Subject: Classroom robotics kit for primary schools

Hello,

We supply primary schools and want a brick-built robotics construction set for pupils of seven and up. One kit holds a storage tub, a small motor car that senses what is ahead, and a one-eyed robot that drives along whirling its arms. Two pairs of pupils work at once, so both models must run together, each programmed by radio from a tablet. We expect to sell 20,000 kits a year and need an ex-works cost of about €45, tooling spread over five years.

Everything must join the bricks that schools already own: 8 mm grid, bricks 9.6 mm and plates 3.2 mm high, studs 4.9 mm across and 1.8 mm high, pin holes nominally 4.9 mm, and cross axles nominally 4.8 mm.

The closed tub goes into a shelf bay 470 x 340 mm and 120 mm high, and tubs must stack. The tub and both models together may weigh 1.3 kg at most, cells included. Each model should stay within a 200 mm cube, whatever the pose of its arms.

Each model runs on 3 V from ordinary household cells, for three hours of driving on one set. The cells may be reached only with a tool, and no loose screw may come out. On a level desk the car should reach 0.4 m/s and the robot 0.2 m/s. Each of the robot's hands should move a 10 g eraser. The car must notice a hand 100 mm ahead.

Pupils will hold wheels and arms while the motor runs. That must not break or overheat anything. The robot should stay upright when it starts and stops.

Use is indoors and dry. EN 71-1 and EN 62115 apply.

Kind regards,
Head of product, school supplies

**Design reasoning**

**What two models on one desk ask for**

Both models run at once, so each needs its own cells, radio and motor. I make one hub and one motor unit and use each twice, which gives 40,000 of each a year from one set of moulds.

- Car: 0.4 m/s on 37 mm tyres is 207 rpm at the axle.
- Robot: 0.2 m/s on 30.4 mm tyres is 126 rpm.
- Arms: a 10 g load at no more than 56.5 mm from the shoulder needs 0.098 N x 56.5 mm = 5.5 mN m, or 11 for both. I allow 7 for belt drag in the bearings and 2 for the arms' own weight, so about 20 mN m at the wheel axle.
- Cells: about 0.45 A for three hours.

**Choices that set the layout**

| Question | Chosen | Alternative | Why it loses |
|---|---|---|---|
| Cells | two AA side by side | two AAA | less than half the capacity; about two hours |
| | | AA end to end | 101 mm long before contacts |
| Reduction | two planetary stages, 23:1 | one stage | a 10-tooth sun needs a 220-tooth ring, 88 mm across at module 0.4 |
| Car drive | belt | two equal gears | the axles are 35.1 mm apart, off the grid; the gears would be as large as the wheels and could not slip |
| Robot arms | belts from the wheel axle | second motor | adds a motor unit and a lead |
| Robot motor | lengthwise, with bevels | crosswise | the 48 mm unit fills the 48.5 mm between the pulleys |
| Car rear axle | on trailing arms | in the rails | leaves 3 mm under the lowest plates |

**A hub that is also a brick**

Two cells up to 14.5 mm across fit a 29.25 mm bay, so the hub is four studs wide (31.8 mm). Cells up to 50.5 mm long plus spring contacts make it eight studs long (63.8 mm). With the board above the cells, it is three bricks high (28.8 mm).

The cell cover is the hub's stud base. Two lugs hook it in at the rear, and a captive M2 screw in a brass insert holds the front, so pulling the hub off a build does not open it. Each motor bridge has a 0.1 ohm shunt. The hub stops a motor that draws over 0.55 A for a second, and a thermistor in the motor unit backs this up.

**Turning 8,000 rpm into a pupil's pace**

The cost aim points to a bought 130-size brushed motor: 3 V, 8,000 rpm. I take 0.9 mN m running and 2.8 stalled behind the resistance of cells and bridge. Suns of 10, planets of 14 and a ring of 38 teeth give 4.8 a stage.

| | Needs | Gets |
|---|---|---|
| Car front axle | 207 rpm | 0.9 x 23 x 0.75 = 15.5 mN m at about 235 rpm |
| Robot wheel axle | 20 mN m, 126 rpm | a 12:20 bevel pair at 90 %: 23 mN m at about 140 rpm |

Without the bevel reduction the robot would have 15.5 mN m for a need of 20. The output turns in a 7.4 mm bore in the motor's nose. The wheel axles turn dry in the pin holes of beams, bricks and arms, which suits a toy axle under a few newtons from weight and belts.

**Belts that give way**

The car's silicone ring is stretched by a third over two equal 24.2 mm pulleys. It should slip near 30 mN m, before the motor stalls at 2.8 x 23 x 0.75 = 48. The robot's arm belts are stretched by a quarter and slip near 20 mN m, so a held arm stops alone. The robot's wheels have no clutch, and there the hub's cut-out must act.

**Keeping the car's tail up**

Two trailing arms carry the rear axle 32 mm from their pins. A second axle, 24 mm from the pins, bears under the chassis. This puts the rear axle 19 mm below the front one in the chassis. Each arm is one moulding, with no stud joint between its pin and the wheel axle.

**Keeping the robot on its feet**

The body leans forward by 44 degrees. Its mass stands about 46 mm high and only 3 to 6 mm behind the axle, so a skid 38 mm behind the axle is the third point on the floor. A front skid hangs 1.1 mm clear, 21.5 mm ahead of the axle. It leaves the wheels their grip and only catches a nod.

A grabbed wheel sets that reach, because both wheels share one axle and stop together. A dead stop from 0.3 m/s can lift the robot's mass by (0.3 m/s)² / (2 x 9.81 m/s²) = 4.6 mm at most. To fall over the skid, the mass must rise by √(24.5² + 45²) - 46 = 5.2 mm. With a skid 9 mm ahead, 0.6 mm would do, which is a stop from about 0.11 m/s.

**A tub that stacks on its own lid**

The tub is 420 x 300 x 105 mm. Its foot stands in a recess 3.5 mm deep in the lid below, and each further tub adds 88.5 mm. Six pockets 40 mm deep sort the small pieces. The 30.6 mm high hubs lie in the 38 mm beneath.

**Materials and processes at 20,000 kits**

| Pieces | Material | Process and what it asks |
|---|---|---|
| Bricks, plates, housings, rims | ABS, holds stud grip | injection moulding; draft, 1.2 mm roofs, slides for side holes |
| Window, pulleys, clear bricks | PC | injection moulding |
| Axles, pins, planets, output carrier, bevel gear | acetal | injection moulding; small gears gated where nothing rubs |
| Ring gear, sun carrier, motor pinion | PA6, runs against acetal planets | injection moulding |
| Tyres | TPE | injection moulding, stripped off the core |
| Ribbon anchors | TPE | moulded onto the cable |
| Tub, lid | PP, lets the lid's skirt spring | injection moulding |
| Tray | PS, 1 mm sheet | thermoforming; a cheaper tool than a mould this size |
| Card | card | die cutting |
| Cell contacts | 301 spring steel, 0.2 mm | stamping and folding |
| Boards | FR4 | reflow |

One brick mould serves several colours. Motors, cells, switches, sockets, plugs, cable, belts, screws and inserts are bought.

**Cables**

Each motor and the sensor has a flat six-core ribbon, 9 x 1.5 mm, with a keyed plug. The moulded anchor bears on the housing's rear wall, so a tug does not reach the solder.

**Assembly and service**

1. The gear train goes into the nose from behind, then the motor, board and ribbon. The shell is threaded along the ribbon and clicks on, one screw locks it, and the plug is crimped on last.
2. In the hub, the contacts and board go onto the body. The top follows with its window, then two screws from below, the cells and the cover.
3. The car's chassis is stacked, then takes its axles, motor, sensor and hub. The robot takes its motor and hub first, then the wheel axle. Belts go on before the wheels that cover them.

In class, only the cells need a tool. Belts and tyres are changed by hand.

**Check against the brief**

| Target | Verdict |
|---|---|
| Shelf bay, stacking | met: 420 x 300 x 105 mm |
| 1.3 kg | met: 1,150 g, estimated |
| 200 mm cube | met: car about 155 mm long with cables; robot 174 mm across, under 125 mm high and about 165 mm long with its arms ahead |
| Existing bricks | met in size; grip to be tested |
| Both at once, by radio, on 3 V | power met: a hub with two AA cells in each; radio to be tested |
| Three hours | to be tested: about 2 Ah / 0.45 A = 4.4 h |
| 0.4 and 0.2 m/s | car met by calculation at 3 V and full running load: 0.46 m/s; robot to be tested: 0.22 m/s by the same sum, less as the cells run down |
| 10 g a hand | to be tested: 20 of 23 mN m by calculation, before the drag of tyres and skid |
| Hand seen at 100 mm | to be tested; infrared reflection varies with the surface |
| Held wheels and arms | to be tested, above all the robot's wheels |
| Cells behind a tool, no loose screw | tool met: a screw locks the hooked cover; captive screw to be tested: a 1.8 mm hole holds its 2 mm thread, but further turns can wind it out, and then the cover needs a retaining ring |
| Robot upright | not shown yet: the sum for a dead stop from 0.3 m/s has 0.6 mm to spare, but leaves out the arms' swing, see below |
| EN 71-1, EN 62115 | to be tested |
| €45 | not costed; shared hubs, motors and moulds, belts and the formed tray serve it. Prices for bought pieces, and for tooling over 5 x 20,000 = 100,000 kits, must settle it |

Trade-offs I accept, except the last:

- The robot nods when braked harder than about 0.065 g (3 mm / 46 mm), and I expect it to fall from about 0.3 g where that lasts. From 0.3 m/s such a stop is over in 0.1 s, too soon for a fall by the sum for the front skid. The hub ramps its speed within 0.05 g, so that it doesn't nod in normal driving. With empty hands (9 mN m, about 180 rpm) the robot reaches about 0.3 m/s, so a stop takes 0.3 m/s / 0.49 m/s² = 0.6 s.
- The arm belts slip, so the arms drift out of step. There is no encoder.
- Hands set straight ahead strike the wheels. Pupils must turn the arms outward by about 20 degrees. This one stays open: the socket brick needs a stop against that pose, which isn't in the model yet, or the buyer must say whether an instruction is enough.

A wheel grabbed at speed stops the robot faster than any ramp, and a fall there I do not accept. The sum for the front skid leaves out the swing of the arms. That must be added, and the skid made longer if it then falls short. Before release the robot must also be tested with a wheel grabbed at full speed, with and without erasers in its hands. The skid's toe meets the desk 3 mm ahead of the hub's lower front edge, so the test must also show that a hard nod doesn't prise the skid off its two studs. A ridge of more than 1 mm can still catch the toe; that is to be tried on uneven desks.

design.py (build123d, millimetres) builds the pieces and their assembly, and ends with product, the parts list, where each made piece names the folder of its shop programs. Its other words: bodies: what moves as one, the first standing still; joins: how the copies of a body hold; joints: a tree, each at 0 in the pose drawn; stops: copies that meet at the end of a range; couples: gears, screws, belts and cables; cables: drawn only; order: each copy with the way it comes from, and how far; show: about six seconds of the product at work; bends: pressed aside as the other moves; yearly: how many are made in a year; spec: the ratings, loads, sizes and flows of such a product; drives: what moves each axis; tools: tool points with their payload. Part 1 of 3:

FILE: design.py
"""Brick-built robotics kit: the tub, a one-eyed robot with whirling arms, and a belt-driven car."""
import math

from build123d import *


# ---- The 8 mm brick system ----
PITCH, BRICK_H, PLATE_H = 8, 9.6, 3.2
PLAY = 0.1  # a brick stands this far inside its grid lines
STUD_D, STUD_H = 4.9, 1.8
GRIP = 0.02  # interference a side on studs, axles and pins; the system holds their diameters within 0.02
ROOF = 1.2
CORNER_R = 0.6  # inside the housings, half their wall
DRAFT = 0.5  # on walls deeper than a plate
INSET = (PITCH - STUD_D) / 2 + GRIP  # grid line to the inside of a wall
TUBE_FLATS, TUBE_BORE = 6.46, STUD_D - 2 * GRIP  # a tube grips between four studs, or round one
TUBE_D = 6.9  # thicker between its four flats, so that it fills
POST_D = PITCH - STUD_D + 2 * GRIP  # between the studs under a narrow brick
STUD_BORE = POST_D - 2 * GRIP  # a hollow stud grips a post or the system's bar
CLEAR_BORE = 2.8  # a clear stud needs a thicker wall
HOLE_D, HOLE_Z, SINK_D, SINK_H = STUD_D - 2 * GRIP, 5.8, 6.2, 0.8  # pin hole and its counterbores
HOLE_BOSS = 7
AXLE_D, AXLE_RIB, AXLE_LEAD = 4.75, 1.8, 0.5
LAND = 2.4  # a long hole grips so far each way from its middle, and then widens
STOP_D, STOP_H = 6, 0.8  # head of the shoulder axle
BEAM_W, BEAM_POCKET = 7.8, 2.6
BUSH_D, BUSH_WAIST, BUSH_L, HALF_BUSH_L = 7.3, 6.6, 7.8, 3.9
PIN_COLLAR, PIN_LIP, PIN_SLIT = 6, 0.2, (1.2, 6.8)  # lip: how far it stands out, across the slit only
TOE = 2  # height of a slope's low end
CHEESE_TOE, CHEESE_H = 1.7, 6.3
BOW_TOE, BOW_H = 2.3, 6.7
ROUND_D = 15.8
SKID_R = 2  # rounded sole of both skids
SKID_H, SKID_NOSE, SKID_WEB = 6, 10, 1.4  # the front skid's height, its reach beyond its studs' cells, and its web and rim
ARM_ROWS, ARM_THICK_ROWS, ARM_H = 6, 3, 2 * PLATE_H  # a trailing arm is a block round its pin, and thinner toward the axle
BALL_D, BALL_L, BALL_REACH = 10.2, 8, 17
EAR_GAP, EAR_T, EAR_EYE, EAR_SLOT = 4.1, 2.2, 5.2, 2.6  # gap: from the middle to each ear; the ball spreads each by 0.29
DOME_D, DOME_SLOT, LEVER_Z = 7.2, 2, 4.9
LEVER_L, LEVER_D, LEVER_EYE, LEVER_TIP = 14, 1.8, 3.8, 3.2
PIVOT_D, PIVOT_PINCH, EYE_MOUTH = 1.5, 0.08, 1.3  # the eye is a clip that springs over the pivot and stays spread by the pinch

# ---- Wheels, pulleys and gears ----
RIM_D, RIM_W, RIM_BORE, RIM_BAND, RIM_BAND_W, RIM_HUB = 17.6, 14, 14.8, 19, 9.6, 7
NARROW_D, NARROW_W, NARROW_LUGS = 30.4, 14, 18
WIDE_D, WIDE_W, WIDE_LUGS = 37, 18, 14
TREAD, TYRE_WALL, TYRE_STRETCH = 0.9, 2, 0.4
PULLEY_D, PULLEY_W, PULLEY_HOLES_R, PULLEY_HOLE = 24.2, 3.9, 7.8, 4.8
CORD_D, BELT_R = 1.5, 12
BAND_Y = 15.2  # from a trailing arm's pin to the band near the end of its block
HAND_TEETH, HAND_W, KIT_MODULE = 20, 7.8, 1
PINION_TEETH, BEVEL_TEETH = 12, 20
PINION_FACE, PINION_BACK = (7, 10), 12  # from the crossing of the two axles
BEVEL_FACE, BEVEL_D = (4, 7.9), 20

# ---- Hub: origin in the middle of its underside, front toward -y ----
HUB_W, HUB_L, HUB_H = 31.8, 63.8, 3 * BRICK_H
SEAM = 2 * BRICK_H
HUB_EDGE_R, WALL = 1.4, 1.2
SKIRT_Y, SKIRT_DROP = 21, 3  # the white top reaches down beside the sockets
WINDOW_W, WINDOW_Y, WINDOW_SILL, WINDOW_LEDGE = 10.4, -10.5, 20.8, 0.9
WINDOW_BORDER, PANEL_DEPTH, PORT_PANEL = 2.8, 0.15, (24, 22.5)  # sunk fields round the window, and beside the sockets from this y up to this z
BUTTON_W, BUTTON_Y = 6.4, -15.6
LAMP_Y, GUIDE_D, GUIDE_Z = -22.4, 2.4, 22.4  # the colour lamp, and the light guide that reaches down to it from the window
SOUND_HOLES = [(0, 7), (0, 15)]
BLOCK_X = 2.5 * PITCH  # middle of the holed blocks on both sides
HUB_SCREWS, HUB_SCREW = [(0, -5), (0, 20)], (2.2, 8, 4.2, 1.8)  # d, length, head d, head height
BOARD_Z, BOARD_T, BOARD_W, BOARD_Y = SEAM + 0.6, 1, 28.6, (-30.2, 30.4)
CELL_D, CELL_L, CELL_X, CELL_Z = 14.3, 50.3, 7.28, 10.45  # AA cells, IEC LR6: 49.2 to 50.5 long and up to 14.5 across
CELL_ROOM = (29.25, 61)
CONTACT_T, CONTACT_W, CONTACT_Y, CONTACT_R = 0.2, 7, 27.75, 0.8
CONTACT_TAB, CONTACT_BACK, CONTACT_LEAF, CONTACT_TIP, CONTACT_RIB, BRIDGE_BAR = 1.4, 13.5, 6.8, 2.6, 9, 2
CONTACT_ANGLE, CONTACT_RIDGE, CONTACT_FREE = 7, 40, 16  # the leaf's slope as it sits, its crest, and how much further it opens when free
TERMINAL_TAB = [(-3.8, 0.75), (0, 0.75)]  # rows are (length, half width)
BRIDGE_TAB = [(-1.2, 0.55), (-0.5, 0.9), (-0.5, CONTACT_TAB / 2), (0, CONTACT_TAB / 2)]  # its barbs bite into the deck
LUG_X, LUG_W, LUG_T, LUG_Z = 8, 5, 1.3, 5  # two square lugs hook the cell cover into slots in the rear wall
COVER_SCREW_AT, COVER_SCREW, COVER_WAIST = (0, -28.3), (2, 7, 3.8), (1.5, 3.3)  # d, length and head d; the waist's d and its end from the head's face
COVER_HEAD_Z, COVER_BOSS_Z, COVER_BOSS_D, INSERT = PLATE_H - ROOF, 4.2, 5.4, (3, 4)  # the head lies above the studs that the cover grips
PORT_X, SOCKET, PLUG_NOSE, PLUG_BODY = 7.3, (13.2, 7.6, 6.6), (11, 6.4, 4.2), (13.8, 7.6, 7.6)
SWITCH_W, SWITCH_H, SWITCH_BODY_H, SWITCH_KNOB, SWITCH_TRAVEL = 6, 5, 3.5, 3.5, 0.25
BUTTON_H = HUB_H - BOARD_Z - BOARD_T - SWITCH_H
BUTTON_PLAY, BUTTON_CUP = 0.45, 1  # play under the window, so that it never holds the switch down
BUTTON_FLANGE = BUTTON_H - WALL - BUTTON_PLAY

# ---- Motor unit: origin under the middle of its front edge, axis along +y ----
MOTOR_W, MOTOR_L, MOTOR_H, MOTOR_Z = 23.8, 6 * PITCH, 25.5, 12.2
DECK_H, DECK_L, NOSE_L = 7 * PLATE_H, 2 * PITCH, 3 * PITCH
MOTOR_KNEE, MOTOR_SHOULDER, MOTOR_ROOF_W = 7.2, 19, 14.4
MOTOR_WALL, MOTOR_FLOOR, NOSE_RIB, ROOM_DRAFT = 1.3, 3.3, 1, 0.55
CATCH_X, CATCH_Y, CATCH_W, CATCH_AT = 8.5, 26.8, 2.4, 3.7  # at: down the shoulder from the roof
TONGUE_W, TONGUE_IN, TONGUE_OUT, CATCH_OUT = 3.2, 2.4, 1.4, 0.9  # width, and depths under the skin
YOKE_W, YOKE_STEM, YOKE_Y, YOKE_Z = 15, 3, (NOSE_L + 1.2, 30), (21.45, 22.4)  # the springy crossbar that carries both catches
RIBBON_CORES, CORE_D = 6, 1.5
MODULE, SUN_TEETH, PLANET_TEETH, RING_TEETH, BACKLASH = 0.4, 10, 14, 38, 0.08
ORBIT = MODULE * (SUN_TEETH + PLANET_TEETH) / 2
STAGE_RATIO = 1 + RING_TEETH / SUN_TEETH
PLANET_W, PLANET_PIN, CARRIER_D, CARRIER_T, PILOT_D = 2.9, 2, 13.6, 1.2, 1.8
GATE_ROOM, GATE_WELL_D = 0.5, 4.1  # room for a gate's stub behind the pinion, and in a well in each planet
OUTPUT_D, SOCKET_END, BEARING_END, RING_D, RING_LUG = 7.2, 6.7, 6.4, 17.8, 6
STAGE_Y = (12.5, 8.1)  # front faces of the fast and the slow planets
RING_Y, SEAT_Y, SEAT_T, RUN = 7.9, 15.5, 1.6, 0.2  # RUN: clearance of moulded bearings
CAN_D, CAN_FLATS, CAN_L, CAN_CAP, CAN_BOSS, CAN_TAGS, TAG_X = 20.1, 15.1, 25, 5, 6.1, 3, 6.6  # size 130
LEAD = 0.3  # chamfer on the gear train's pins, bores and tooth ends
SHAFT_D, SHAFT_L, SHAFT_FLAT = 2, 4.5, 0.4
CAN_Y, CAN_PLAY, CRADLE_Y = SEAT_Y + SEAT_T, 0.3, 38
MOTOR_SCREW_Y, MOTOR_SCREW = 44, (1.6, 6, 3, 1.3)
MOTOR_BOARD, MOTOR_BOARD_Y, THIN_BOARD_T = (17.6, -2.4, 8.2), CAN_Y + CAN_L + 1.6, 0.8  # width, low and high edge
MOTOR_PAD = 6.6  # the ribbon's pads above the axis
ANCHOR_W, ANCHOR_Y, ANCHOR_Z = 12.6, (CRADLE_Y, 46.5, 47.6), (19.75, 20.5, 23.3)  # front, shoulder and neck; foot, groove and top
NECK_W, NOTCH_Y, MOTOR_EXIT = 10.4, 44.2, (49, 21.9)  # the anchor's neck fills the shell's notch, and the ribbon leaves it rearward

# ---- Distance sensor: origin in the middle of its underside, eyes toward -y ----
SENSOR_W, SENSOR_L, SENSOR_SEAM, SENSOR_EYE_Z = 15.8, 31.8, 7.5, 4.5
SENSOR_RAMP, BROW_R = (-7.3, -3.8), 7  # the seam rises between these y; the brow rolls from the top down to the eyes
SENSOR_EYE_X, SENSOR_EYE_D, SENSOR_HOOD_D, SENSOR_PUPIL_D = 3.6, 5.2, 7.4, 3
SENSOR_EYE_DEPTH, SENSOR_FACE_T = 1, 2  # how deep the eyes are sunk, and the wall that they lie in
BROW_Y = math.sqrt(BROW_R ** 2 - (SENSOR_EYE_Z + BROW_R - BRICK_H) ** 2) - SENSOR_L / 2
SENSOR_PEG, SENSOR_SCREW, PEG_D = (0, -PITCH), (0, 0), 1.8
COLLAR_W, COLLAR_Y, SENSOR_EXIT_Z = 12.6, (11.4, 14.5), 7  # the ribbon's anchor behind the rear wall
SENSOR_NOTCH = (RIBBON_CORES * CORE_D + 0.4, CORE_D + 0.3)
SENSOR_BOARD, SENSOR_PAD, LENS = (12.6, -12.6, 14.2), 4.2, (12.2, 1, 2.5)

# ---- Tub and lid: rows are (z, half length, half width, corner radius) ----
TUB_L, TUB_W, TUB_H, TUB_WALL = 420, 300, 105, 1.7
LIP_Z, LEDGE_Z, RIM_Z, RIM_EDGE_R, GRIP_W = 81, 84, 98, 6, 106
TUB_FOOT = [(0, 114, 58, 10), (4, 116, 60, 10)]  # stacks inside the lid's raised frame
TUB_BODY = [(4, 142, 101, 10), (20, 164, 124, 10), (24, 170, 127, 10), (31, 178, 127.6, 10), (36, 180, 128, 10), (LEDGE_Z - TUB_WALL, 184, 131, 10)]
TUB_COLLAR = [(LEDGE_Z - TUB_WALL, 193, 137, 9), (RIM_Z, 194.5, 138.5, 9)]
TUB_RIBS, TUB_RIB_X, TUB_RIB_Z = (-118, -66, 66, 118), 191, 56
LID_L, LID_W, LID_WALL, LID_TAB = 376, 266, 1.5, (12, 90)
GRIP_X = 191  # the floor of each hand hole ends here, so that a fingertip gets under the lid's tab
LID_CATCH_X, LID_CATCH_W, LID_LUG, LID_BARB = 120, 16, 1.1, 0.7  # four lugs on the lid's skirt click under barbs in the collar
LID_STEPS = [(174, 123, -16), (157, 114, -0.5), (136, 80, 3.5), (118, 62, -3.5)]  # half length, half width and rise of each step inward
LID_RIB_X, LID_RIB = 85, (1, 9, 11)  # thickness, width and depth of the ribs inside its hollow border
TRAY_L, TRAY_W, TRAY_T, TRAY_DEPTH, TRAY_CELL, TRAY_PITCH = 370, 262, 1, 40, (114, 123), (123.5, 133)  # the pockets centre it in the tub
CARD_L, CARD_W, CARD_T, CARD_R = 356, 254, 0.5, 4

# ---- The two builds: x across, y to the rear, z up from the middle of the hub's top; axles as (y, z) ----
HUB_Z = -HUB_H
CAR_AT, CAR_HEADING = (80, -280), -41  # where its front axle stands
RAIL_Z = HUB_Z - 2 * PLATE_H - 2 * BRICK_H  # underside of the long holed bricks
RAIL_TOP, FLOOR_Z = RAIL_Z + BRICK_H, RAIL_Z + BRICK_H + PLATE_H  # their top, and the top of the plates that tie them
FRONT_AXLE, ARM_PIVOT = (-10 * PITCH, RAIL_Z + HOLE_Z), (0, RAIL_Z + HOLE_Z)
CAR_MOTOR = (-3 * PITCH, -7 * PITCH, HUB_Z - 2 * PLATE_H)
CAR_PULLEY = (CAR_MOTOR[1], CAR_MOTOR[2] + MOTOR_Z)
TRAIL, TRAIL_STOP = 4 * PITCH, 3 * PITCH  # along the trailing arms: the rear axle, and an axle that bears under the rails' two end plates
ARM_X = 24.6  # inner face of the trailing arms
TRAIL_ANGLE = math.degrees(math.asin((HOLE_Z + 2 * PLATE_H + AXLE_D / 2) / TRAIL_STOP))
CAR_PULLEY_X, FRONT_WHEEL_X, REAR_WHEEL_X, REAR_BUSH_X = -26.2, {-1: 37.3, 1: 34}, 41, 31.8  # the pulley lies inside one front wheel
ROBOT_AT, ROBOT_HEADING, ROBOT_LEAN = (-60.5, -249), 46, 44  # where its wheel axle stands
ROBOT_MOTOR = (0, 2 * PITCH, HUB_Z - DECK_H)
TAIL_Z = ROBOT_MOTOR[2] - BRICK_H  # top of the long green plate
ROBOT_AXLE, SHOULDER = (-2 * PITCH, ROBOT_MOTOR[2] + MOTOR_Z), (0, 2 * PLATE_H + HOLE_Z)
NECK_Z = 3 * PLATE_H + BRICK_H  # top of the upper wedge plate
ROBOT_PULLEY_X, ROBOT_WHEEL_X, SOCKET_X = 26.2, 35.6, 37.8
# The robot rests on its wheels and the rear skid. The front skid stands clear of the floor by more than axle and tyres give,
# so that the wheels keep their grip, and only catches a nod; the hub ramps the drive within 0.05 g
FRONT_SKID_AT = (-PITCH / 2, -3 * PITCH)  # under the hub, beside the bevel gear
SHOULDER_ANGLE, HAND_REACH = 8, 39.5
ARM_POSE = {-1: (50, 18), 1: (46, 12)}  # each arm's angles outward and upward
ANTENNA_POSE = {-1: 17, 1: -68}  # from straight out, toward the chin
LEVER_SWING, ARM_SWING = 90, 85
ARM_TILT, ARM_LEAN = {-1: [-36, 1], 1: [-40, 40]}, {-1: [-40, 6], 1: [-31, 6]}  # until the axle meets an ear


# ======== Features that many pieces share; each works on the part being built ========
ADD, CUT, KEEP = Mode.ADD, Mode.SUBTRACT, Mode.INTERSECT
BASE = (Align.CENTER, Align.CENTER, Align.MIN)
AXIS, SIDES = [(0, 0)], (-1, 1)


def sin(angle):
    return math.sin(math.radians(angle))


def cos(angle):
    return math.cos(math.radians(angle))


def tan(angle):
    return math.tan(math.radians(angle))


def polar(r, angle):
    return r * cos(angle), r * sin(angle)


def grid(nx, ny, at=(0, 0)):
    return [(at[0] + (i - (nx - 1) / 2) * PITCH, at[1] + (j - (ny - 1) / 2) * PITCH) for i in range(nx) for j in range(ny)]


def span(n):
    return n * PITCH - 2 * PLAY


def outline(*points):
    """A closed outline. A point of four numbers is an arc: through the first pair, to the second."""
    with BuildSketch() as sketch:
        with BuildLine():
            here = points[0]
            for p in [*points[1:], points[0]]:
                if len(p) == 4:
                    ThreePointArc(here, p[:2], p[2:])
                elif math.dist(here, p) > 1e-6:
                    Line(here, p)
                here = p[-2:]
        make_face()
    return sketch.sketch


def rectangle(w, l, r=0, at=(0, 0)):
    with BuildSketch() as sketch:
        with Locations(at):
            RectangleRounded(w, l, r) if r else Rectangle(w, l)
    return sketch.sketch


def prism(sketch, z0, z1, draft=0, mode=ADD):
    """The sketch from z0 to z1, narrowing by the draft."""
    return extrude(Pos(0, 0, z0) * sketch, abs(z1 - z0), dir=(0, 0, z1 - z0), taper=draft, mode=mode)


def block(w, l, z0, z1, at=(0, 0), draft=0, mode=ADD):
    return prism(rectangle(w, l, at=at), z0, z1, draft, mode)


def across(sketch, x0, x1, mode=ADD):
    """A side view (y, z) from x0 to x1."""
    return extrude(Plane.YZ.offset(x0) * sketch, abs(x1 - x0), dir=(x1 - x0, 0, 0), mode=mode)


def along(sketch, y0, y1, draft=0, mode=ADD):
    """A front view (x, z) from y0 to y1."""
    return extrude(Plane.XZ.offset(-y0) * sketch, abs(y1 - y0), dir=(0, y1 - y0, 0), taper=draft, mode=mode)


def turned(*points, axis=Axis.Z, mode=ADD):
    return revolve(Plane.XZ * outline(*points), axis, mode=mode)


def posts(d, z0, z1, places=AXIS, draft=0, mode=ADD):
    """Round posts or holes, d across at z0 and narrowing by the draft toward z1."""
    h = abs(z1 - z0)
    ends = [d / 2, d / 2 - h * tan(draft)][:: 1 if z1 > z0 else -1]
    with Locations(*[(x, y, min(z0, z1)) for x, y in places]):
        Cone(*ends, h, align=BASE, mode=mode) if draft else Cylinder(d / 2, h, align=BASE, mode=mode)


def bores(d, x0, x1, places, mode=CUT):
    """Holes along x at the places (y, z)."""
    with Locations(*[((x0 + x1) / 2, y, z) for y, z in places]):
        Cylinder(d / 2, abs(x1 - x0), rotation=(0, 90, 0), mode=mode)


def studs(places, z, bore=0):
    posts(STUD_D, z, z + STUD_H, places)
    if bore:
        posts(bore, z, z + STUD_H, places, mode=CUT)


def tipped(d, z0, z1, places=AXIS):
    """Round pins from z0, with a chamfer at their tip z1."""
    neck = z1 - math.copysign(LEAD, z1 - z0)
    posts(d, z0, neck, places)
    posts(d, neck, z1, places, 45)


def lead_in(d, z, inward):
    """The chamfer at the mouth z of a bore, which runs up (1) or down (-1) from there."""
    posts(d + 2 * LEAD, z, z + inward * LEAD, draft=45, mode=CUT)


def tubes(places, h, draft=0, mode=ADD):
    """Outsides of tubes, with a flat toward each of the four studs round them."""
    with BuildPart() as tube:
        posts(TUBE_D, 0, h, draft=draft)
        prism(Rot(0, 0, 45) * rectangle(TUBE_FLATS, TUBE_FLATS), 0, h, draft, KEEP)
    with Locations(*places):
        add(tube.part, mode=mode)


def cross(d=AXLE_D - 2 * GRIP, rib=AXLE_RIB + 0.04):
    """Section of the system's cross axle; as it stands, the hole that grips one."""
    with BuildSketch() as sketch:
        Rectangle(2 * d, rib)
        Rectangle(rib, 2 * d)
        Circle(d / 2, mode=KEEP)
    return sketch.sketch


def cross_hole(z0, z1):
    """A long hole for a cross axle: it grips in the middle, and leads in from both ends."""
    mid, mouth = (z0 + z1) / 2, cross(AXLE_D + 0.1, AXLE_RIB + 0.18)
    loft([Pos(0, 0, z) * section for z, section in ((z0, mouth), (mid - LAND, cross()), (mid + LAND, cross()), (z1, mouth))], ruled=True, mode=CUT)


def room(nx, ny, h, draft=0):
    """The hollow under a brick, with the tubes or posts that grip the studs below."""
    with BuildPart() as hollow:
        block(nx * PITCH - 2 * INSET, ny * PITCH - 2 * INSET, 0, h, draft=draft)
        if nx > 1 and ny > 1:
            tubes(grid(nx - 1, ny - 1), h, -draft, CUT)
            posts(TUBE_BORE, 0, h, grid(nx - 1, ny - 1), draft)
        elif ny > 1:
            posts(POST_D, 0, h, grid(1, ny - 1), -draft, CUT)
            for place in grid(1, ny - 1) if h > PLATE_H else []:  # a web ties each tall post to the walls
                block(PITCH, 1, STUD_H + 0.2, h, place, -draft, CUT)
    return hollow.part


def holed_room(n, draft=DRAFT):
    """The hollow under a brick with cross holes: a boss round each hole, and a post below it."""
    holes = [(y, HOLE_Z) for _, y in grid(1, n - 1)]
    with BuildPart() as hollow:
        add(room(1, n, BRICK_H - ROOF, draft))
        bores(HOLE_BOSS, -PITCH, PITCH, holes)
        block(2 * PITCH, (n - 2) * PITCH + HOLE_BOSS, HOLE_Z, BRICK_H, mode=CUT)
        if n > 2:
            block(2 * PITCH, (n - 2) * PITCH, HOLE_Z - 1.2, BRICK_H, mode=CUT)
    return hollow.part


def teeth(count, flank):
    """A wheel's outline from one flank: four points (radius, half the tooth's angle) from root to tip."""
    points = []
    for k in range(count):
        up = [polar(r, 360 * k / count - a) for r, a in flank]
        down = [polar(r, 360 * k / count + a) for r, a in reversed(flank)]
        points += [up[0], up[1], (*up[2], *up[3]), down[0], (*down[1], *down[2]), down[3]]
    return outline(*points)


def spur(count, module, thinner, addendum=1, dedendum=1.25):
    """Involute teeth of 20 degrees, with radial flanks under the base circle."""
    pitch = module * count / 2
    base, tip, root = pitch * cos(20), pitch + addendum * module, pitch - dedendum * module

    def half(r):
        angle = math.acos(min(base / r, 1))
        return 90 / count - math.degrees(thinner / 2 / pitch + math.tan(angle) - angle - tan(20)) - 20

    start = max(base, root + 0.1 * module)
    return teeth(count, [(r, half(r)) for r in (root, start, (start + tip) / 2, tip)])


def bevel(count, mate, distance):
    """Section of straight bevel teeth, at a distance from the crossing of the axles."""
    cone = math.atan(count / mate)
    base, step = math.asin(math.sin(cone) * cos(20)), 2 / math.hypot(count, mate)
    tip, root = cone + 0.9 * step, cone - 1.2 * step

    def roll(angle):
        angle = max(angle, base)
        return math.acos(math.cos(angle) / math.cos(base)) / math.sin(base) - math.acos(math.tan(base) / math.tan(angle))

    start = max(base, root + 0.1 * step)
    return teeth(count, [(distance * math.tan(a), 80 / count + math.degrees(roll(cone) - roll(a))) for a in (root, start, (start + tip) / 2, tip)])


def lofted(rows, inset=0, mode=ADD):
    return loft([Pos(0, 0, z) * rectangle(2 * (x - inset), 2 * (y - inset), r - inset) for z, x, y, r in rows], ruled=True, mode=mode)


# ======== Bricks, plates and slopes: origin in the middle of the underside, length along y ========
def plain_brick(nx, ny, h, studded=True):
    draft = DRAFT if h > PLATE_H else 0
    with BuildPart() as brick:
        block(span(nx), span(ny), 0, h, draft=draft)
        add(room(nx, ny, h - ROOF, draft), mode=CUT)
        if studded:
            studs(grid(nx, ny), h)
    return brick.part


def make_brick_1x2():
    return plain_brick(1, 2, BRICK_H)


def make_brick_1x4():
    return plain_brick(1, 4, BRICK_H)


def make_brick_2x2():
    return plain_brick(2, 2, BRICK_H)


def make_brick_2x4():
    return plain_brick(2, 4, BRICK_H)


def make_plate_1x2():
    return plain_brick(1, 2, PLATE_H)


def make_plate_1x4():
    return plain_brick(1, 4, PLATE_H)


def make_plate_2x2():
    return plain_brick(2, 2, PLATE_H)


def make_tile_1x2():
    return plain_brick(1, 2, PLATE_H, studded=False)


def holed_plate(n):
    with BuildPart() as plate:
        add(plain_brick(2, n, PLATE_H))
        posts(HOLE_BOSS + 0.4, SINK_H, PLATE_H - ROOF, grid(1, n - 1))
        posts(STUD_D - 2 * GRIP, 0, PLATE_H - ROOF, grid(2, n), mode=CUT)
        posts(HOLE_D, 0, PLATE_H, grid(1, n - 1), mode=CUT)
        posts(TUBE_D + 0.1, 0, SINK_H, grid(1, n - 1), mode=CUT)  # room for a pin's collar
    return plate.part


def make_holed_plate_2x3():
    return holed_plate(3)


def make_holed_plate_2x4():
    return holed_plate(4)


def make_holed_plate_2x6():
    return holed_plate(6)


def make_holed_plate_2x8():
    return holed_plate(8)


def make_trailing_arm():
    """Two studs wide, with the origin at the hole for its pin: a block that runs on along +y as a plate with holes for two axles."""
    middle, step = (0, (ARM_ROWS / 2 - 1) * PITCH), (ARM_THICK_ROWS - 1) * PITCH
    cells, tail = grid(2, ARM_ROWS, middle), ARM_ROWS * PITCH
    holes = {ARM_H: [(0, 0), (0, PITCH)], PLATE_H: [(0, TRAIL_STOP), (0, TRAIL)]}
    with BuildPart() as hollow:
        block(2 * (PITCH - INSET), tail - 2 * INSET, 0, ARM_H - ROOF, middle, DRAFT)
        block(3 * PITCH, tail, PLATE_H - ROOF, ARM_H, (0, step - INSET + tail / 2), -DRAFT, CUT)
        for h, places in holes.items():
            tubes(places, h - ROOF, -DRAFT, CUT)
    with BuildPart() as arm:
        block(span(2), span(ARM_ROWS), 0, ARM_H, middle, DRAFT)
        block(3 * PITCH, tail, PLATE_H, ARM_H, (0, step + tail / 2), -DRAFT, CUT)
        add(hollow.part, mode=CUT)
        posts(HOLE_D, 0, PLATE_H, holes[ARM_H] + holes[PLATE_H], mode=CUT)
        posts(HOLE_D, PLATE_H, ARM_H, holes[ARM_H], -2 * DRAFT, CUT)
        posts(TUBE_D + 0.1, 0, SINK_H, mode=CUT)  # room for the pin's collar
        studs(grid(2, ARM_THICK_ROWS, (0, (step - PITCH) / 2)), ARM_H)
        studs([(x, y) for x, y in cells if y > step], PLATE_H)
    return arm.part


def make_frame_plate():
    with BuildPart() as plate:
        add(plain_brick(4, 4, PLATE_H, studded=False))
        block(2 * PITCH + 2 * INSET, 2 * PITCH + 2 * INSET, 0, PLATE_H)
        block(2 * PITCH + 2 * PLAY, 2 * PITCH + 2 * PLAY, 0, PLATE_H, mode=CUT)
        studs([p for p in grid(4, 4) if p not in grid(2, 2)], PLATE_H)
    return plate.part


def make_wedge_plate():
    """Six wide and four long; the corners toward +y are cut away, with notches that clear the studs below."""
    wide, narrow, end = span(6) / 2, span(4) / 2, span(4) / 2
    shape = outline((-wide, -end), (wide, -end), (wide, 0), (narrow, end), (-narrow, end), (-wide, 0))
    corners = [(x, y) for x, y in grid(6, 4) if abs(x) > narrow and y > 0]
    with BuildSketch() as inside:
        add(shape)
        offset(amount=PLAY - INSET, kind=Kind.INTERSECTION)
    with BuildPart() as plate:
        prism(shape, 0, PLATE_H)
        prism(inside.sketch, 0, PLATE_H - ROOF, mode=CUT)
        between = [(x, y) for x, y in grid(5, 3) if abs(x) < narrow or y <= 0]
        tubes(between, PLATE_H - ROOF)
        posts(TUBE_BORE, 0, PLATE_H - ROOF, between, mode=CUT)
        for x, y in corners:
            block(PITCH, STUD_D + 0.2, 0, PLATE_H - ROOF, (x, y), mode=CUT)
        studs([p for p in grid(6, 4) if p not in corners], PLATE_H)
    return plate.part


def holed_brick(n):
    holes = [(y, HOLE_Z) for _, y in grid(1, n - 1)]
    with BuildPart() as brick:
        block(span(1), span(n), 0, BRICK_H, draft=DRAFT)
        add(holed_room(n), mode=CUT)
        bores(HOLE_D, -PITCH, PITCH, holes)
        for side in (-1, 1):
            bores(SINK_D, side * (span(1) / 2 - SINK_H), side * PITCH, holes)
        studs(grid(1, n), BRICK_H, STUD_BORE)
    return brick.part


def make_holed_brick_1x2():
    return holed_brick(2)


def make_holed_brick_1x4():
    return holed_brick(4)


def make_holed_brick_1x10():
    return holed_brick(10)


def make_side_stud_brick():
    with BuildPart() as brick:
        add(plain_brick(1, 1, BRICK_H))
        bores(STUD_D, span(1) / 2 - 0.5, PITCH / 2 + STUD_H, [(0, HOLE_Z)], ADD)
        bores(STUD_BORE, span(1) / 2, PITCH, [(0, HOLE_Z)])
    return brick.part


def sloped(n, top, ceiling, studded):
    """A brick one stud wide whose top and ceiling follow lines from its toe at -y to its back."""
    end = n * PITCH / 2
    with BuildPart() as hollow:
        add(room(1, n, BRICK_H - ROOF, DRAFT))
        across(outline((-end, 0), *ceiling, (end, ceiling[-1][-1]), (end, 0)), -PITCH, PITCH, KEEP)
    with BuildPart() as brick:
        block(span(1), span(n), 0, BRICK_H, draft=DRAFT)
        across(outline((-end, 0), *top, (end, top[-1][-1]), (end, 0)), -PITCH, PITCH, KEEP)
        add(hollow.part, mode=CUT)
        studs(grid(1, n)[-studded:], BRICK_H)
    return brick.part


def roof_brick(n):
    end, clear = n * PITCH / 2, PLATE_H - ROOF
    run = (n - 1) * PITCH
    lag = ROOF * math.hypot(run, BRICK_H - TOE) / (BRICK_H - TOE)
    ceiling = [(-end, clear), (lag - end, clear), (lag - end + run * (BRICK_H - ROOF - clear) / (BRICK_H - TOE), BRICK_H - ROOF)]
    return sloped(n, [(-end, TOE), (run - end, BRICK_H)], ceiling, 1)


def make_slope_1x2():
    return roof_brick(2)


def make_slope_1x3():
    return roof_brick(3)


def make_curved_slope_1x6():
    end, crest, rise = 3 * PITCH, PITCH, BRICK_H - TOE
    top = [(-end, TOE), (-PITCH, TOE + 0.76 * rise, crest, BRICK_H)]
    clear = STUD_H + 0.05  # over the stud under its toe
    ceiling = [(-end, clear), (PITCH / 3 - end, clear), (-PITCH, TOE + 0.76 * rise - ROOF, crest, BRICK_H - ROOF)]
    return sloped(6, top, ceiling, 2)


def inverted_slope(n, studded):
    """Stands on its last stud's cell; the overhang toward -y is cored from above."""
    end, heel = n * PITCH / 2, (n / 2 - 1) * PITCH
    underside = [(-end, BRICK_H - TOE), (heel + PLAY, 0)]
    lift = ROOF * math.hypot(heel + end, BRICK_H - TOE) / (heel + end)
    cells = grid(1, n)
    with BuildPart() as pockets:
        for x, y in cells[:-1]:
            if studded > 1:
                posts(STUD_BORE, BRICK_H + STUD_H, 0, [(x, y)], DRAFT)
                block(PITCH - 2 * INSET, 2, BRICK_H, 0, (x, y + PITCH / 2 - 0.45), DRAFT)
            else:
                block(PITCH - 2 * INSET, PITCH - 2 * ROOF, BRICK_H, 0, (x, y + ROOF / 2), DRAFT)
        across(outline(*[(y, z + lift) for y, z in underside], (end, lift), (end, 2 * BRICK_H), (-end, 2 * BRICK_H)), -PITCH, PITCH, KEEP)
    with BuildPart() as brick:
        block(span(1), span(n), BRICK_H, 0, draft=DRAFT)
        across(outline(*underside, (end, 0), (end, BRICK_H), (-end, BRICK_H)), -PITCH, PITCH, KEEP)
        block(PITCH - 2 * INSET, PITCH - 2 * INSET, 0, BRICK_H - ROOF, cells[-1], DRAFT, CUT)
        studs(cells[-studded:], BRICK_H)
        add(pockets.part, mode=CUT)
    return brick.part


def make_inverted_slope_1x2():
    return inverted_slope(2, 1)


def make_inverted_slope_1x3():
    return inverted_slope(3, 3)


def make_low_slope():
    """Two wide and one long, falling toward -y."""
    end, clear = span(1) / 2, STUD_H + 0.05
    with BuildPart() as hollow:
        add(room(1, 2, CHEESE_H, DRAFT), rotation=(0, 0, 90))
        across(outline((-end, 0), (-end, clear), (-1.4, clear), (end, CHEESE_H - 1.4), (end, 0)), -PITCH, PITCH, KEEP)
    with BuildPart() as slope:
        block(span(2), span(1), 0, CHEESE_H, draft=DRAFT)
        across(outline((-end, 0), (-end, CHEESE_TOE), (end - 0.4, CHEESE_H), (end, CHEESE_H), (end, 0)), -PITCH, PITCH, KEEP)
        add(hollow.part, mode=CUT)
    return slope.part


def make_bow_1x4():
    """An arched strip that stands on its two end studs."""
    end = span(4) / 2
    with BuildPart() as bow:
        block(span(1), span(4), 0, BOW_H + 1, draft=DRAFT)
        across(outline((-end, 0), (-end, BOW_TOE), (0, BOW_H, end, BOW_TOE), (end, 0)), -PITCH, PITCH, KEEP)
        block(PITCH, 2 * PITCH + 2 * PLAY, 0, PLATE_H, draft=DRAFT, mode=CUT)
        block(PITCH + 1, 2 * PITCH - 1, 0, PLATE_H, mode=CUT)
        block(PITCH - 2 * INSET, 2 * PITCH - 2 * INSET, PLATE_H, PLATE_H + 1.4, mode=CUT)
        for place in grid(1, 4)[::3]:
            block(PITCH - 2 * INSET, PITCH - 2 * INSET, 0, STUD_H + 0.1, place, mode=CUT)
    return bow.part


def round_1x1(h):
    draft = DRAFT if h > PLATE_H else 0
    with BuildPart() as brick:
        tubes(AXIS, PLATE_H - ROOF)
        posts(span(1), PLATE_H - ROOF, h, draft=draft)
        posts(STUD_D - 2 * GRIP, 0, STUD_H, mode=CUT)
        posts(STUD_D - 2 * GRIP, STUD_H, h - ROOF, draft=draft, mode=CUT)
        studs(AXIS, h, CLEAR_BORE if h > PLATE_H else 0)
    return brick.part


def make_round_plate():
    return round_1x1(PLATE_H)


def make_round_brick_1x1():
    return round_1x1(BRICK_H)


def stud_notches():
    """A round piece's wall is notched where it stands over four studs."""
    with PolarLocations(PITCH, 4, 45):
        Box(PITCH / 2, STUD_D - 2 * GRIP, PLATE_H - ROOF, align=BASE, mode=CUT)


def make_eye_tile():
    with BuildPart() as tile:
        posts(ROUND_D, 0, PLATE_H)
        fillet(tile.edges().sort_by(Axis.Z)[-1], 0.3)
        posts(ROUND_D - 2 * ROOF, 0, PLATE_H - ROOF, mode=CUT)
        stud_notches()
        tubes(AXIS, PLATE_H - ROOF)
        posts(TUBE_BORE, 0, PLATE_H - ROOF, mode=CUT)
    return tile.part


def make_skid():
    with BuildPart() as skid:
        posts(ROUND_D, 0, PLATE_H)
        fillet(skid.edges().sort_by(Axis.Z)[0], SKID_R)
        studs(grid(2, 2), PLATE_H)
        posts(STUD_BORE - 0.7, PLATE_H - ROOF, PLATE_H + STUD_H, grid(2, 2), mode=CUT)
        posts(STUD_D, ROOF, PLATE_H, mode=CUT)
    return skid.part


def make_front_skid():
    """Hangs by two studs from z = 0, and runs on toward -y into a rounded toe. It is moulded on its side, as a web with a rim."""
    end, half = span(2) / 2, span(1) / 2
    toe = -end - SKID_NOSE
    shape = outline((toe, 0), (toe, -SKID_H), (end, -SKID_H), (end, 0))
    with BuildSketch() as side:
        add(shape)
        fillet(side.vertices().group_by(Axis.X)[0], SKID_R)
    with BuildSketch() as pocket:
        add(shape)
        offset(amount=-SKID_WEB, kind=Kind.INTERSECTION)
        fillet(pocket.vertices(), 1.5 * CORNER_R)
    with BuildPart() as hollow:
        extrude(Plane.YZ.offset(half) * pocket.sketch, half - SKID_WEB / 2, dir=(-1, 0, 0), taper=2 * DRAFT)
        fillet(hollow.edges().group_by(Axis.X)[0], CORNER_R)
    with BuildPart() as skid:
        extrude(Plane.YZ * side.sketch, half, dir=(1, 0, 0), taper=DRAFT)
        add(hollow.part, mode=CUT)
        mirror(about=Plane.YZ)
        posts(STUD_D, -PLAY, STUD_H, grid(1, 2))
    return skid.part


def make_round_brick_2x2():
    with BuildPart() as brick:
        studs(grid(2, 2), BRICK_H)
        posts(ROUND_D - 0.1, 0, 2 * BRICK_H, mode=KEEP)
        posts(ROUND_D, BRICK_H, 0, draft=DRAFT + 0.2)
        posts(ROUND_D - 2.6, 0, BRICK_H - ROOF, draft=DRAFT + 0.2, mode=CUT)
        stud_notches()
        posts(HOLE_BOSS, 0, BRICK_H - ROOF, draft=-DRAFT - 0.2)
        posts(STUD_D - 2 * GRIP, 0, STUD_H + 0.1, grid(2, 2), mode=CUT)
        cross_hole(0, BRICK_H)
    return brick.part


def make_socket_brick():
    """A 2 x 2 brick with two springy ears toward -y, drawn unspread; their eyes pinch the ball with 9 N, at under 14 MPa."""
    mid, root = BRICK_H / 2, -span(2) / 2 + 0.3
    ear = outline((root, 0), (-BALL_REACH, 0), (-BALL_REACH - mid, mid, -BALL_REACH, BRICK_H), (root, BRICK_H))
    with BuildPart() as brick:
        across(ear, -EAR_GAP - EAR_T, EAR_GAP + EAR_T)
        for z in (0, BRICK_H):
            block(2 * EAR_GAP, 4 * BALL_REACH, mid, z, draft=-DRAFT, mode=CUT)
        block(span(2), span(2), 0, BRICK_H, draft=DRAFT)
        block(2 * (PITCH - INSET), 2 * (PITCH - INSET), 0, BRICK_H - ROOF, draft=DRAFT, mode=CUT)
        studs(grid(2, 2), BRICK_H, CLEAR_BORE)
        bores(EAR_EYE, -PITCH, PITCH, [(-BALL_REACH, mid)])
        across(rectangle(8, EAR_SLOT, 1.2, (3.4 - BALL_REACH, mid)), -PITCH, PITCH, CUT)
    return brick.part


def make_ball():
    with BuildPart() as ball:
        Sphere(BALL_D / 2)
        Box(BALL_D + 1, BALL_D + 1, BALL_L, mode=KEEP)
        cross_hole(-BALL_L / 2, BALL_L / 2)
    return ball.part


def make_antenna_base():
    r = DOME_D / 2
    with BuildPart() as base:
        turned((0, 0), (r + 0.05, 0), (r, r), (r * cos(45), r + r * sin(45), 0, 2 * r))
        posts(STUD_D - 2 * GRIP, 0, STUD_H + 0.1, mode=CUT)
        block(DOME_SLOT, 2 * DOME_D, LEVER_Z - LEVER_D / 2, 2 * DOME_D, mode=CUT)  # the lever lies down on this floor
        bores(LEVER_EYE + RUN, -DOME_SLOT / 2, DOME_SLOT / 2, [(0, LEVER_Z)])
        block(DOME_SLOT, LEVER_EYE - 1, 0, LEVER_Z, mode=CUT)  # window under the pivot
        bores(PIVOT_D, -DOME_SLOT, DOME_SLOT, [(0, LEVER_Z)], ADD)
    return base.part


def make_antenna():
    """Turns about z. Its eye is open toward -x, and is drawn unspread."""
    half, mouth = DOME_SLOT / 2 - 0.05, EYE_MOUTH / 2
    with BuildPart() as lever:
        posts(LEVER_EYE, -half, half)
        block(DOME_D / 2 + 0.6, LEVER_D, -half, half, (DOME_D / 4 + 0.3, 0))  # square where it runs in the slot
        bores(LEVER_D, 0, LEVER_L, AXIS, ADD)
        with Locations((LEVER_L, 0, 0)):
            Sphere(LEVER_TIP / 2, rotation=(0, 90, 0))
        posts(PIVOT_D - PIVOT_PINCH, -half, half, mode=CUT)
        prism(outline((0, -mouth), (0, mouth), (-0.7, mouth), (-2, mouth + 0.5), (-2, -mouth - 0.5), (-0.7, -mouth)), -half, half, mode=CUT)
    return lever.part


# ======== Beams, axles and pins ========
def beam(*legs):
    """Holes along z at the places of each leg, which runs along x or y."""
    half = span(1) / 2
    holes = sorted({p for leg in legs for p in leg})
    with BuildPart() as part:
        for leg in legs:
            with BuildSketch() as strip:
                SlotCenterPoint((Vector(leg[0]) + Vector(leg[-1])) / 2, leg[-1], BEAM_W)
            prism(strip.sketch, 0, half, DRAFT)
        with BuildSketch() as pockets:
            for leg in legs:
                for a, b in zip(leg, leg[1:]):
                    with Locations((Vector(a) + Vector(b)) / 2):
                        Rectangle(3.2, BEAM_W - 3, rotation=90 * (a[0] == b[0]))
            with Locations(*holes):
                Circle(BEAM_W / 2 - 0.1, mode=CUT)
        prism(Sketch(pockets.sketch.faces()), half, half - BEAM_POCKET, 2 * DRAFT, CUT)
        posts(HOLE_D, 0, half, holes, -DRAFT - 0.1, CUT)
        posts(SINK_D + 0.03, half, half - SINK_H, holes, 2 * DRAFT, CUT)
        mirror(about=Plane.XY)
    return part.part


def make_beam_7():
    return beam([(0, k * PITCH) for k in range(7)])


def make_angle_beam():
    return beam([(0, k * PITCH) for k in range(3)], [(k * PITCH, 0) for k in range(5)])


def cross_axle(n):
    """Along x, with its middle at the origin."""
    end, r = span(n) / 2, AXLE_D / 2
    with BuildPart() as axle:
        across(cross(AXLE_D, AXLE_RIB), -end, end)
        turned((-end, 0), (-end, r - AXLE_LEAD), (2 * AXLE_LEAD - end, r + AXLE_LEAD), (end - 2 * AXLE_LEAD, r + AXLE_LEAD), (end, r - AXLE_LEAD), (end, 0), axis=Axis.X, mode=KEEP)
    return axle.part


def make_axle_3():
    return cross_axle(3)


def make_axle_4():
    return cross_axle(4)


def make_axle_6():
    return cross_axle(6)


def make_axle_7():
    return cross_axle(7)


def make_axle_10():
    return cross_axle(10)


def make_stop_axle():
    with BuildPart() as axle:
        add(cross_axle(4))
        bores(STOP_D, -span(4) / 2, STOP_H - span(4) / 2, AXIS, ADD)
    return axle.part


def make_friction_pin():
    """Along x. Each finger's lip is a crescent as round as the hole, so that it passes once the finger gives by PIN_LIP; it springs out in a counterbore."""
    r, end, bore = HOLE_D / 2 + GRIP, span(1), STUD_BORE / 2
    lip = end - SINK_H + PLAY
    with BuildPart() as crescent:
        turned((lip, 0), (lip, HOLE_D / 2 - PIN_LIP), (lip + 0.15, HOLE_D / 2), (lip + 0.25, HOLE_D / 2), (end, HOLE_D / 2 - 0.3), (end, 0), axis=Axis.X)
    with BuildPart() as pin:
        turned((0, 0), (0, PIN_COLLAR / 2), (SINK_H - 0.05, PIN_COLLAR / 2), (SINK_H - 0.05, r), (lip + 0.25, r), (end, r - 0.3), (end, 0), axis=Axis.X)
        with Locations(*[(0, s * PIN_LIP, 0) for s in SIDES]):
            add(crescent.part)
        turned((0, 0), (0, bore - 0.07), (end, bore), (end, 0), axis=Axis.X, mode=CUT)
        prism(rectangle(2 * PIN_SLIT[1], PIN_SLIT[0], 0.5, (end, 0)), -PITCH, PITCH, mode=CUT)
        mirror(about=Plane.YZ)
    return pin.part


def bush(length, flange):
    half, r, waist = length / 2, BUSH_D / 2, BUSH_WAIST / 2
    with BuildPart() as part:
        turned((0, -half), (r - 0.2, -half), (r, 0.2 - half), (r, flange - half), (waist, flange - half + 0.5), (waist, half - flange - 0.5), (r, half - flange), (r, half - 0.2), (r - 0.2, half), (0, half))
        prism(cross(), -half, half, mode=CUT)
    return part.part


def make_bush():
    return bush(BUSH_L, 1.4)


def make_half_bush():
    return bush(HALF_BUSH_L, 1.1)


# ======== Wheels, pulleys, belts and gears: axis along z ========
def make_rim():
    """The hub lies toward -z, the open side faces outward."""
    half, band, r, bore = RIM_W / 2, RIM_BAND_W / 2, RIM_D / 2, RIM_BORE / 2
    web, lean = RIM_HUB - half, 0.1
    with BuildPart() as rim:
        turned((0, -half), (BUSH_D / 2, -half), (BUSH_D / 2 + lean, web - 1.4), (bore - lean, web - 1.4), (bore, -half), (r, -half), (r, -band - 0.4), (RIM_BAND / 2 - lean, -band + 0.3),
               (RIM_BAND / 2, 0), (RIM_BAND / 2 - lean, band - 0.3), (r, band + 0.4), (r, half - 0.3), (r - 0.3, half), (bore + 0.2, half), (bore - lean, web), (0, web))
        cross_hole(-half, web)
    return rim.part


def tread_notch(r, depth, width, z0, z1, count, start):
    with PolarLocations(r, count, start):
        with Locations((0, 0, (z0 + z1) / 2)):
            Box(2 * depth, width, abs(z1 - z0), mode=CUT)


def make_narrow_tyre():
    r, half, bead = NARROW_D / 2, NARROW_W / 2, (RIM_D - TYRE_STRETCH) / 2
    inner, hollow = half - TYRE_WALL + 0.2, r - TREAD - TYRE_WALL + 0.2
    with BuildPart() as tyre:
        turned((bead, -half), (r - 1.6, -half), (r - 0.5, 0.5 - half, r, 1.6 - half), (r, half - 1.6), (r - 0.5, half - 0.5, r - 1.6, half), (bead, half),
               (bead, inner), (hollow - 1, inner), (hollow, inner - 1), (hollow, 1 - inner), (hollow - 1, -inner), (bead, -inner))
        for side, start in ((1, 0), (-1, 180 / NARROW_LUGS)):
            tread_notch(r, TREAD, 2.2, side * 0.3, side * NARROW_W, NARROW_LUGS, start)
            tread_notch(r, 2 * TREAD, 2.2, side * (half - TREAD), side * NARROW_W, NARROW_LUGS, start)
    return tyre.part


def make_wide_tyre():
    r, half, bead, seat = WIDE_D / 2, WIDE_W / 2, (RIM_D - TYRE_STRETCH) / 2, RIM_W / 2
    inner, hollow, step = seat - TYRE_WALL + 0.2, r - TREAD - TYRE_WALL + 0.2, 360 / WIDE_LUGS
    with BuildPart() as tyre:
        turned((bead, -seat), (bead + 1.2, -seat), (bead + 2.4, 0.3 - half), (r - 4.6, -half), (r - 1.9, 1.2 - half, r - 0.4, 4 - half), (r, 0, r - 0.4, half - 4), (r - 1.9, half - 1.2, r - 4.6, half),
               (bead + 2.4, half - 0.3), (bead + 1.2, seat), (bead, seat), (bead, inner), (bead + 2.2, inner), (bead + 3.6, half - 2.2), (hollow - 2, half - 2.2), (hollow, half - 5),
               (hollow, 5 - half), (hollow - 2, 2.2 - half), (bead + 3.6, 2.2 - half), (bead + 2.2, -inner), (bead, -inner))
        for side, start in ((1, 0), (-1, step / 2)):
            tread_notch(r, TREAD, 3, side * 0.2, side * 4.4, WIDE_LUGS, start)
            tread_notch(r, TREAD + 0.6, 3, side * 3.6, side * 7, WIDE_LUGS, start + step / 4)
            tread_notch(r, TREAD + 2.4, 3, side * 6.9, side * WIDE_W, WIDE_LUGS, start + step / 4)
    return tyre.part


def make_pulley():
    half, r, floor = PULLEY_W / 2, PULLEY_D / 2, BELT_R - CORD_D / 2
    with BuildPart() as pulley:
        turned((0, -half), (BUSH_D / 2, -half), (BUSH_D / 2 + 0.3, -1), (floor - 0.9, -1), (floor - 0.6, -half), (r, -half), (r, -0.9), (floor, 0, r, 0.9), (r, half),
               (floor - 0.6, half), (floor - 0.9, 1), (BUSH_D / 2 + 0.3, 1), (BUSH_D / 2, half), (0, half))
        posts(PULLEY_HOLE, -half, half, [polar(PULLEY_HOLES_R, a) for a in range(0, 360, 60)], mode=CUT)
        prism(cross(), -half, half, mode=CUT)
    return pulley.part


def cord_loop(path):
    with BuildPart() as loop:
        with BuildSketch(Plane(origin=path @ 0, z_dir=path % 0)):
            Circle(CORD_D / 2)
        sweep(path=path)
    return loop.part


def belt(centres):
    """A silicone ring as it lies stretched on two pulleys, the second along +x."""
    with BuildSketch() as run:
        SlotCenterPoint((centres / 2, 0), (centres, 0), 2 * BELT_R)
    return cord_loop(run.wire())

def make_car_belt():
    return belt(math.dist(CAR_PULLEY, FRONT_AXLE))


def make_arm_belt():
    return belt(math.dist(ROBOT_AXLE, SHOULDER))


def make_band():
    """A small silicone ring round the block of a trailing arm."""
    return cord_loop(rectangle(ARM_H + CORD_D, span(2) + CORD_D, CORD_D * 0.6).wire())


def make_hand_gear():
    """The system's double bevel gear."""
    half, tip = HAND_W / 2, KIT_MODULE * (HAND_TEETH / 2 + 0.9)
    with BuildPart() as gear:
        prism(spur(HAND_TEETH, KIT_MODULE, 0.15, 0.9), 0, half)
        turned((0, 0), (tip + 0.1, 0), (tip + 0.1, 1.4), (tip - 2.4, half), (tip - 3.5, half), (tip - 3.7, 0.7), (BUSH_D / 2, 0.7), (BUSH_D / 2 - 0.2, half), (0, half), mode=KEEP)
        for turn in (0, 90):
            with Locations(Rot(0, 0, turn)):
                Box(2 * tip - 6.4, 1.2, half - 0.6, align=BASE)
        posts(3, 0, half, [polar(5.4, a) for a in range(45, 360, 90)], mode=CUT)
        prism(cross(), 0, half, mode=CUT)
        mirror(about=Plane.XY)
    return gear.part


def make_bevel_pinion():  # the cone's tip is at the origin
    with BuildPart() as gear:
        loft([Pos(0, 0, z) * bevel(PINION_TEETH, BEVEL_TEETH, z) for z in PINION_FACE], ruled=True)
        posts(BUSH_D, PINION_FACE[1], PINION_BACK)
        prism(cross(), 0, PINION_BACK, mode=CUT)
    return gear.part


def make_bevel_gear():  # the cone's tip is at the origin
    with BuildPart() as gear:
        loft([Pos(0, 0, z) * bevel(BEVEL_TEETH, PINION_TEETH, z) for z in BEVEL_FACE], ruled=True)
        posts(BEVEL_D, 0, PITCH, mode=KEEP)
        turned((BUSH_D / 2, PITCH), (BUSH_D / 2 + 0.2, 6.4), (5.6, 6.4), (7.4, PITCH), mode=CUT)
        prism(cross(), 0, PITCH, mode=CUT)
    return gear.part


# ======== Hub ========
def hub_dome(inset):
    """The white top's skin, or what lies a depth inside it."""
    r, front, top = BRICK_H - inset, BRICK_H - HUB_L / 2, HUB_H - inset
    with BuildPart() as dome:
        block(HUB_W - 2 * inset, HUB_L + 2, SEAM, HUB_H, (0, -1 - inset), DRAFT)
        across(outline((HUB_L, SEAM), (front - r, SEAM), (front - r * cos(45), SEAM + r * sin(45), front, top), (HUB_L, top)), -HUB_W, HUB_W, KEEP)
        fillet([e for e in dome.edges() if abs(e.center().X) > HUB_W / 3 and e.center().Z > SEAM + r / 3 and e.center().Y < HUB_L / 4], CORNER_R if inset else HUB_EDGE_R)
    return dome.part


def window_plan(inset):
    return rectangle(WINDOW_W - 2 * inset, HUB_L, 1.6 - inset, (0, WINDOW_Y - inset - HUB_L / 2))


def skirt(gap):
    """Side view: the seam falls in two steps toward the rear."""
    y, z = SKIRT_Y - gap, SEAM - SKIRT_DROP
    return outline((y, SEAM), (y + 2, z + 1), (y + 5, z + 1), (y + 6, z), (HUB_L / 2, z), (HUB_L / 2, SEAM))


def make_hub_top():
    rows = grid(4, 6)
    places = [(x, y) for x, y in rows if abs(x) > PITCH or y > -PITCH]
    with BuildPart() as top:
        add(hub_dome(0))
        add(hub_dome(WALL), mode=CUT)
        for side in (-1, 1):
            across(skirt(0), side * (HUB_W / 2 - WALL), side * HUB_W / 2)
            block(3 * PANEL_DEPTH, HUB_L, SEAM - SKIRT_DROP, PORT_PANEL[1], (side * HUB_W / 2, PORT_PANEL[0] + HUB_L / 2), DRAFT, CUT)
        prism(window_plan(-WINDOW_BORDER), HUB_H - PANEL_DEPTH, HUB_H, mode=CUT)
        prism(window_plan(0), WINDOW_SILL, HUB_H + 1, mode=CUT)
        loft([Pos(0, 0, HUB_H) * window_plan(0), Pos(0, WALL / 2, HUB_H - WALL) * window_plan(0)], mode=CUT)  # lets the window swing in from inside
        for side in (-1, 1):  # mouths of the sockets
            block(SOCKET[0] + 0.3, 4, SEAM, BOARD_Z + BOARD_T + SOCKET[2] + 0.1, (side * PORT_X, HUB_L / 2), DRAFT, CUT)
        posts(2 * HUB_SCREW[0], BOARD_Z + BOARD_T, HUB_H - WALL, HUB_SCREWS, -DRAFT)
        posts(0.8 * HUB_SCREW[0], BOARD_Z + BOARD_T, HUB_H - WALL, HUB_SCREWS, mode=CUT)
        posts(1, HUB_H - WALL, HUB_H, SOUND_HOLES, mode=CUT)
        studs(places, HUB_H)
        posts(STUD_BORE, HUB_H + STUD_H, HUB_H, [p for p in places if p not in grid(2, 1, (0, PITCH / 2))], 2 * DRAFT, CUT)
    return top.part


def make_hub_window():
    """Its flange lies under the top, and it stands on the board."""
    foot = WINDOW_SILL + PLAY
    with BuildPart() as flange:
        add(hub_dome(WALL))
        add(hub_dome(WALL + 1), mode=CUT)
        prism(window_plan(-1), foot, HUB_H, mode=KEEP)
        prism(window_plan(WINDOW_LEDGE), SEAM, HUB_H, mode=CUT)
        block(3, 1.2, HUB_H - WALL - 1, foot, (0, WINDOW_Y), DRAFT)
    with BuildPart() as window:
        add(hub_dome(0))
        add(hub_dome(WALL), mode=CUT)
        prism(window_plan(PLAY), foot, HUB_H, mode=KEEP)
        add(flange.part)
        posts(GUIDE_D, HUB_H - WALL / 2, GUIDE_Z, [(0, LAMP_Y)], 2 * DRAFT)
        prism(rectangle(BUTTON_W + 0.4, BUTTON_W + 0.4, 0.7, (0, BUTTON_Y)), SEAM, HUB_H, mode=CUT)
    return window.part


def make_hub_button():
    """A cap on the switch's knob; its flange lies under the window."""
    with BuildPart() as button:
        posts(SWITCH_KNOB + 1.9, -BUTTON_CUP, BUTTON_FLANGE)
        posts(SWITCH_KNOB - 2 * GRIP, -BUTTON_CUP, 0, mode=CUT)
        prism(rectangle(BUTTON_W + 1.6, BUTTON_W + 1.6, 0.8), BUTTON_FLANGE - 0.9, BUTTON_FLANGE)
        prism(rectangle(BUTTON_W, BUTTON_W, 0.5), BUTTON_FLANGE, BUTTON_H)
        with Locations((0, 0, BUTTON_H + 11.8)):
            Sphere(12, rotation=(90, 0, 0), mode=CUT)  # dish for the fingertip
    return button.part


def make_hub_body():
    deck, holes = SEAM - WALL, [(y, BRICK_H + HOLE_Z) for _, y in grid(1, 3)]
    tabs = [(side * CELL_X, end * (CONTACT_Y + CONTACT_T / 2)) for side in (-1, 1) for end in (-1, 1)]
    with BuildPart() as bay:
        block(*CELL_ROOM, PLATE_H, deck, draft=DRAFT)
        fillet(bay.edges() - bay.edges().group_by(Axis.Z)[0], CORNER_R)
    with BuildPart() as body:
        block(HUB_W, HUB_L, SEAM, PLATE_H, draft=DRAFT)
        block(span(6), span(4), SEAM, BRICK_H, draft=DRAFT)
        add(bay.part, mode=CUT)
        block(HUB_W - 2 * WALL - 0.2, HUB_L - 2 * WALL - 0.2, SEAM, BOARD_Z)  # locates the top and carries the board
        block(HUB_W - 2 * WALL - 2.6, HUB_L - 2 * WALL - 2.6, SEAM, BOARD_Z, mode=CUT)
        posts(2 * HUB_SCREW[0], SEAM, BOARD_Z, HUB_SCREWS)
        posts(HUB_SCREW[0] + 0.2, deck, BOARD_Z, HUB_SCREWS, mode=CUT)
        for side in (-1, 1):
            with Locations((side * BLOCK_X, 0, BRICK_H)):
                add(holed_room(4), mode=CUT)
            bores(HOLE_D, side * (HUB_W / 2 + 0.5), side * HUB_W, holes)
            bores(SINK_D, side * (span(6) / 2 - SINK_H), side * HUB_W, holes)
            for y, z in holes:  # slots for a pin's lip
                block(1.15, SINK_D, SEAM, z - SINK_D / 2, (side * (HUB_W / 2 + 0.55), y), DRAFT, CUT)
            studs(grid(1, 4, (side * BLOCK_X, 0)), SEAM, STUD_BORE)
            block(1.6, HUB_L / 2 - SKIRT_Y, SEAM - SKIRT_DROP - 1, SEAM, (side * (HUB_W / 2 - WALL - 0.2), (HUB_L / 2 + SKIRT_Y) / 2 - 1))
            across(skirt(0.1), side * (HUB_W / 2 - WALL - 0.05), side * HUB_W, CUT)
            block(LUG_W + 2 * RUN, 4, LUG_Z, LUG_Z + LUG_T + RUN, (side * LUG_X, HUB_L / 2), mode=CUT)
            block(SOCKET[0] - 0.2, WALL + 0.1, SEAM, BOARD_Z + BOARD_T - 0.1, (side * PORT_X, (HUB_L - WALL - 0.1) / 2))
        posts(COVER_BOSS_D, COVER_BOSS_Z, deck, [COVER_SCREW_AT], -DRAFT)  # it also stops the cells before they crush the terminals
        posts(INSERT[0], COVER_BOSS_Z, COVER_BOSS_Z + INSERT[1] + 1.5, [COVER_SCREW_AT], mode=CUT)
        posts(INSERT[0], BOARD_Z, COVER_BOSS_Z + INSERT[1] + 1.5 + WALL, [COVER_SCREW_AT], DRAFT, CUT)
        for x, y in tabs:  # two ribs behind each contact
            for side in SIDES:
                block(WALL + 0.05, 2.8, deck, deck - CONTACT_RIB, (x + side * (CONTACT_W / 2 - 1.2), math.copysign(CONTACT_Y + CONTACT_T + 1.4, y)), DRAFT)
        posts(CONTACT_TAB, deck, BOARD_Z, tabs[1::2], mode=CUT)
        posts(CONTACT_TAB + 0.2, deck, BOARD_Z, tabs[::2], mode=CUT)
    return body.part
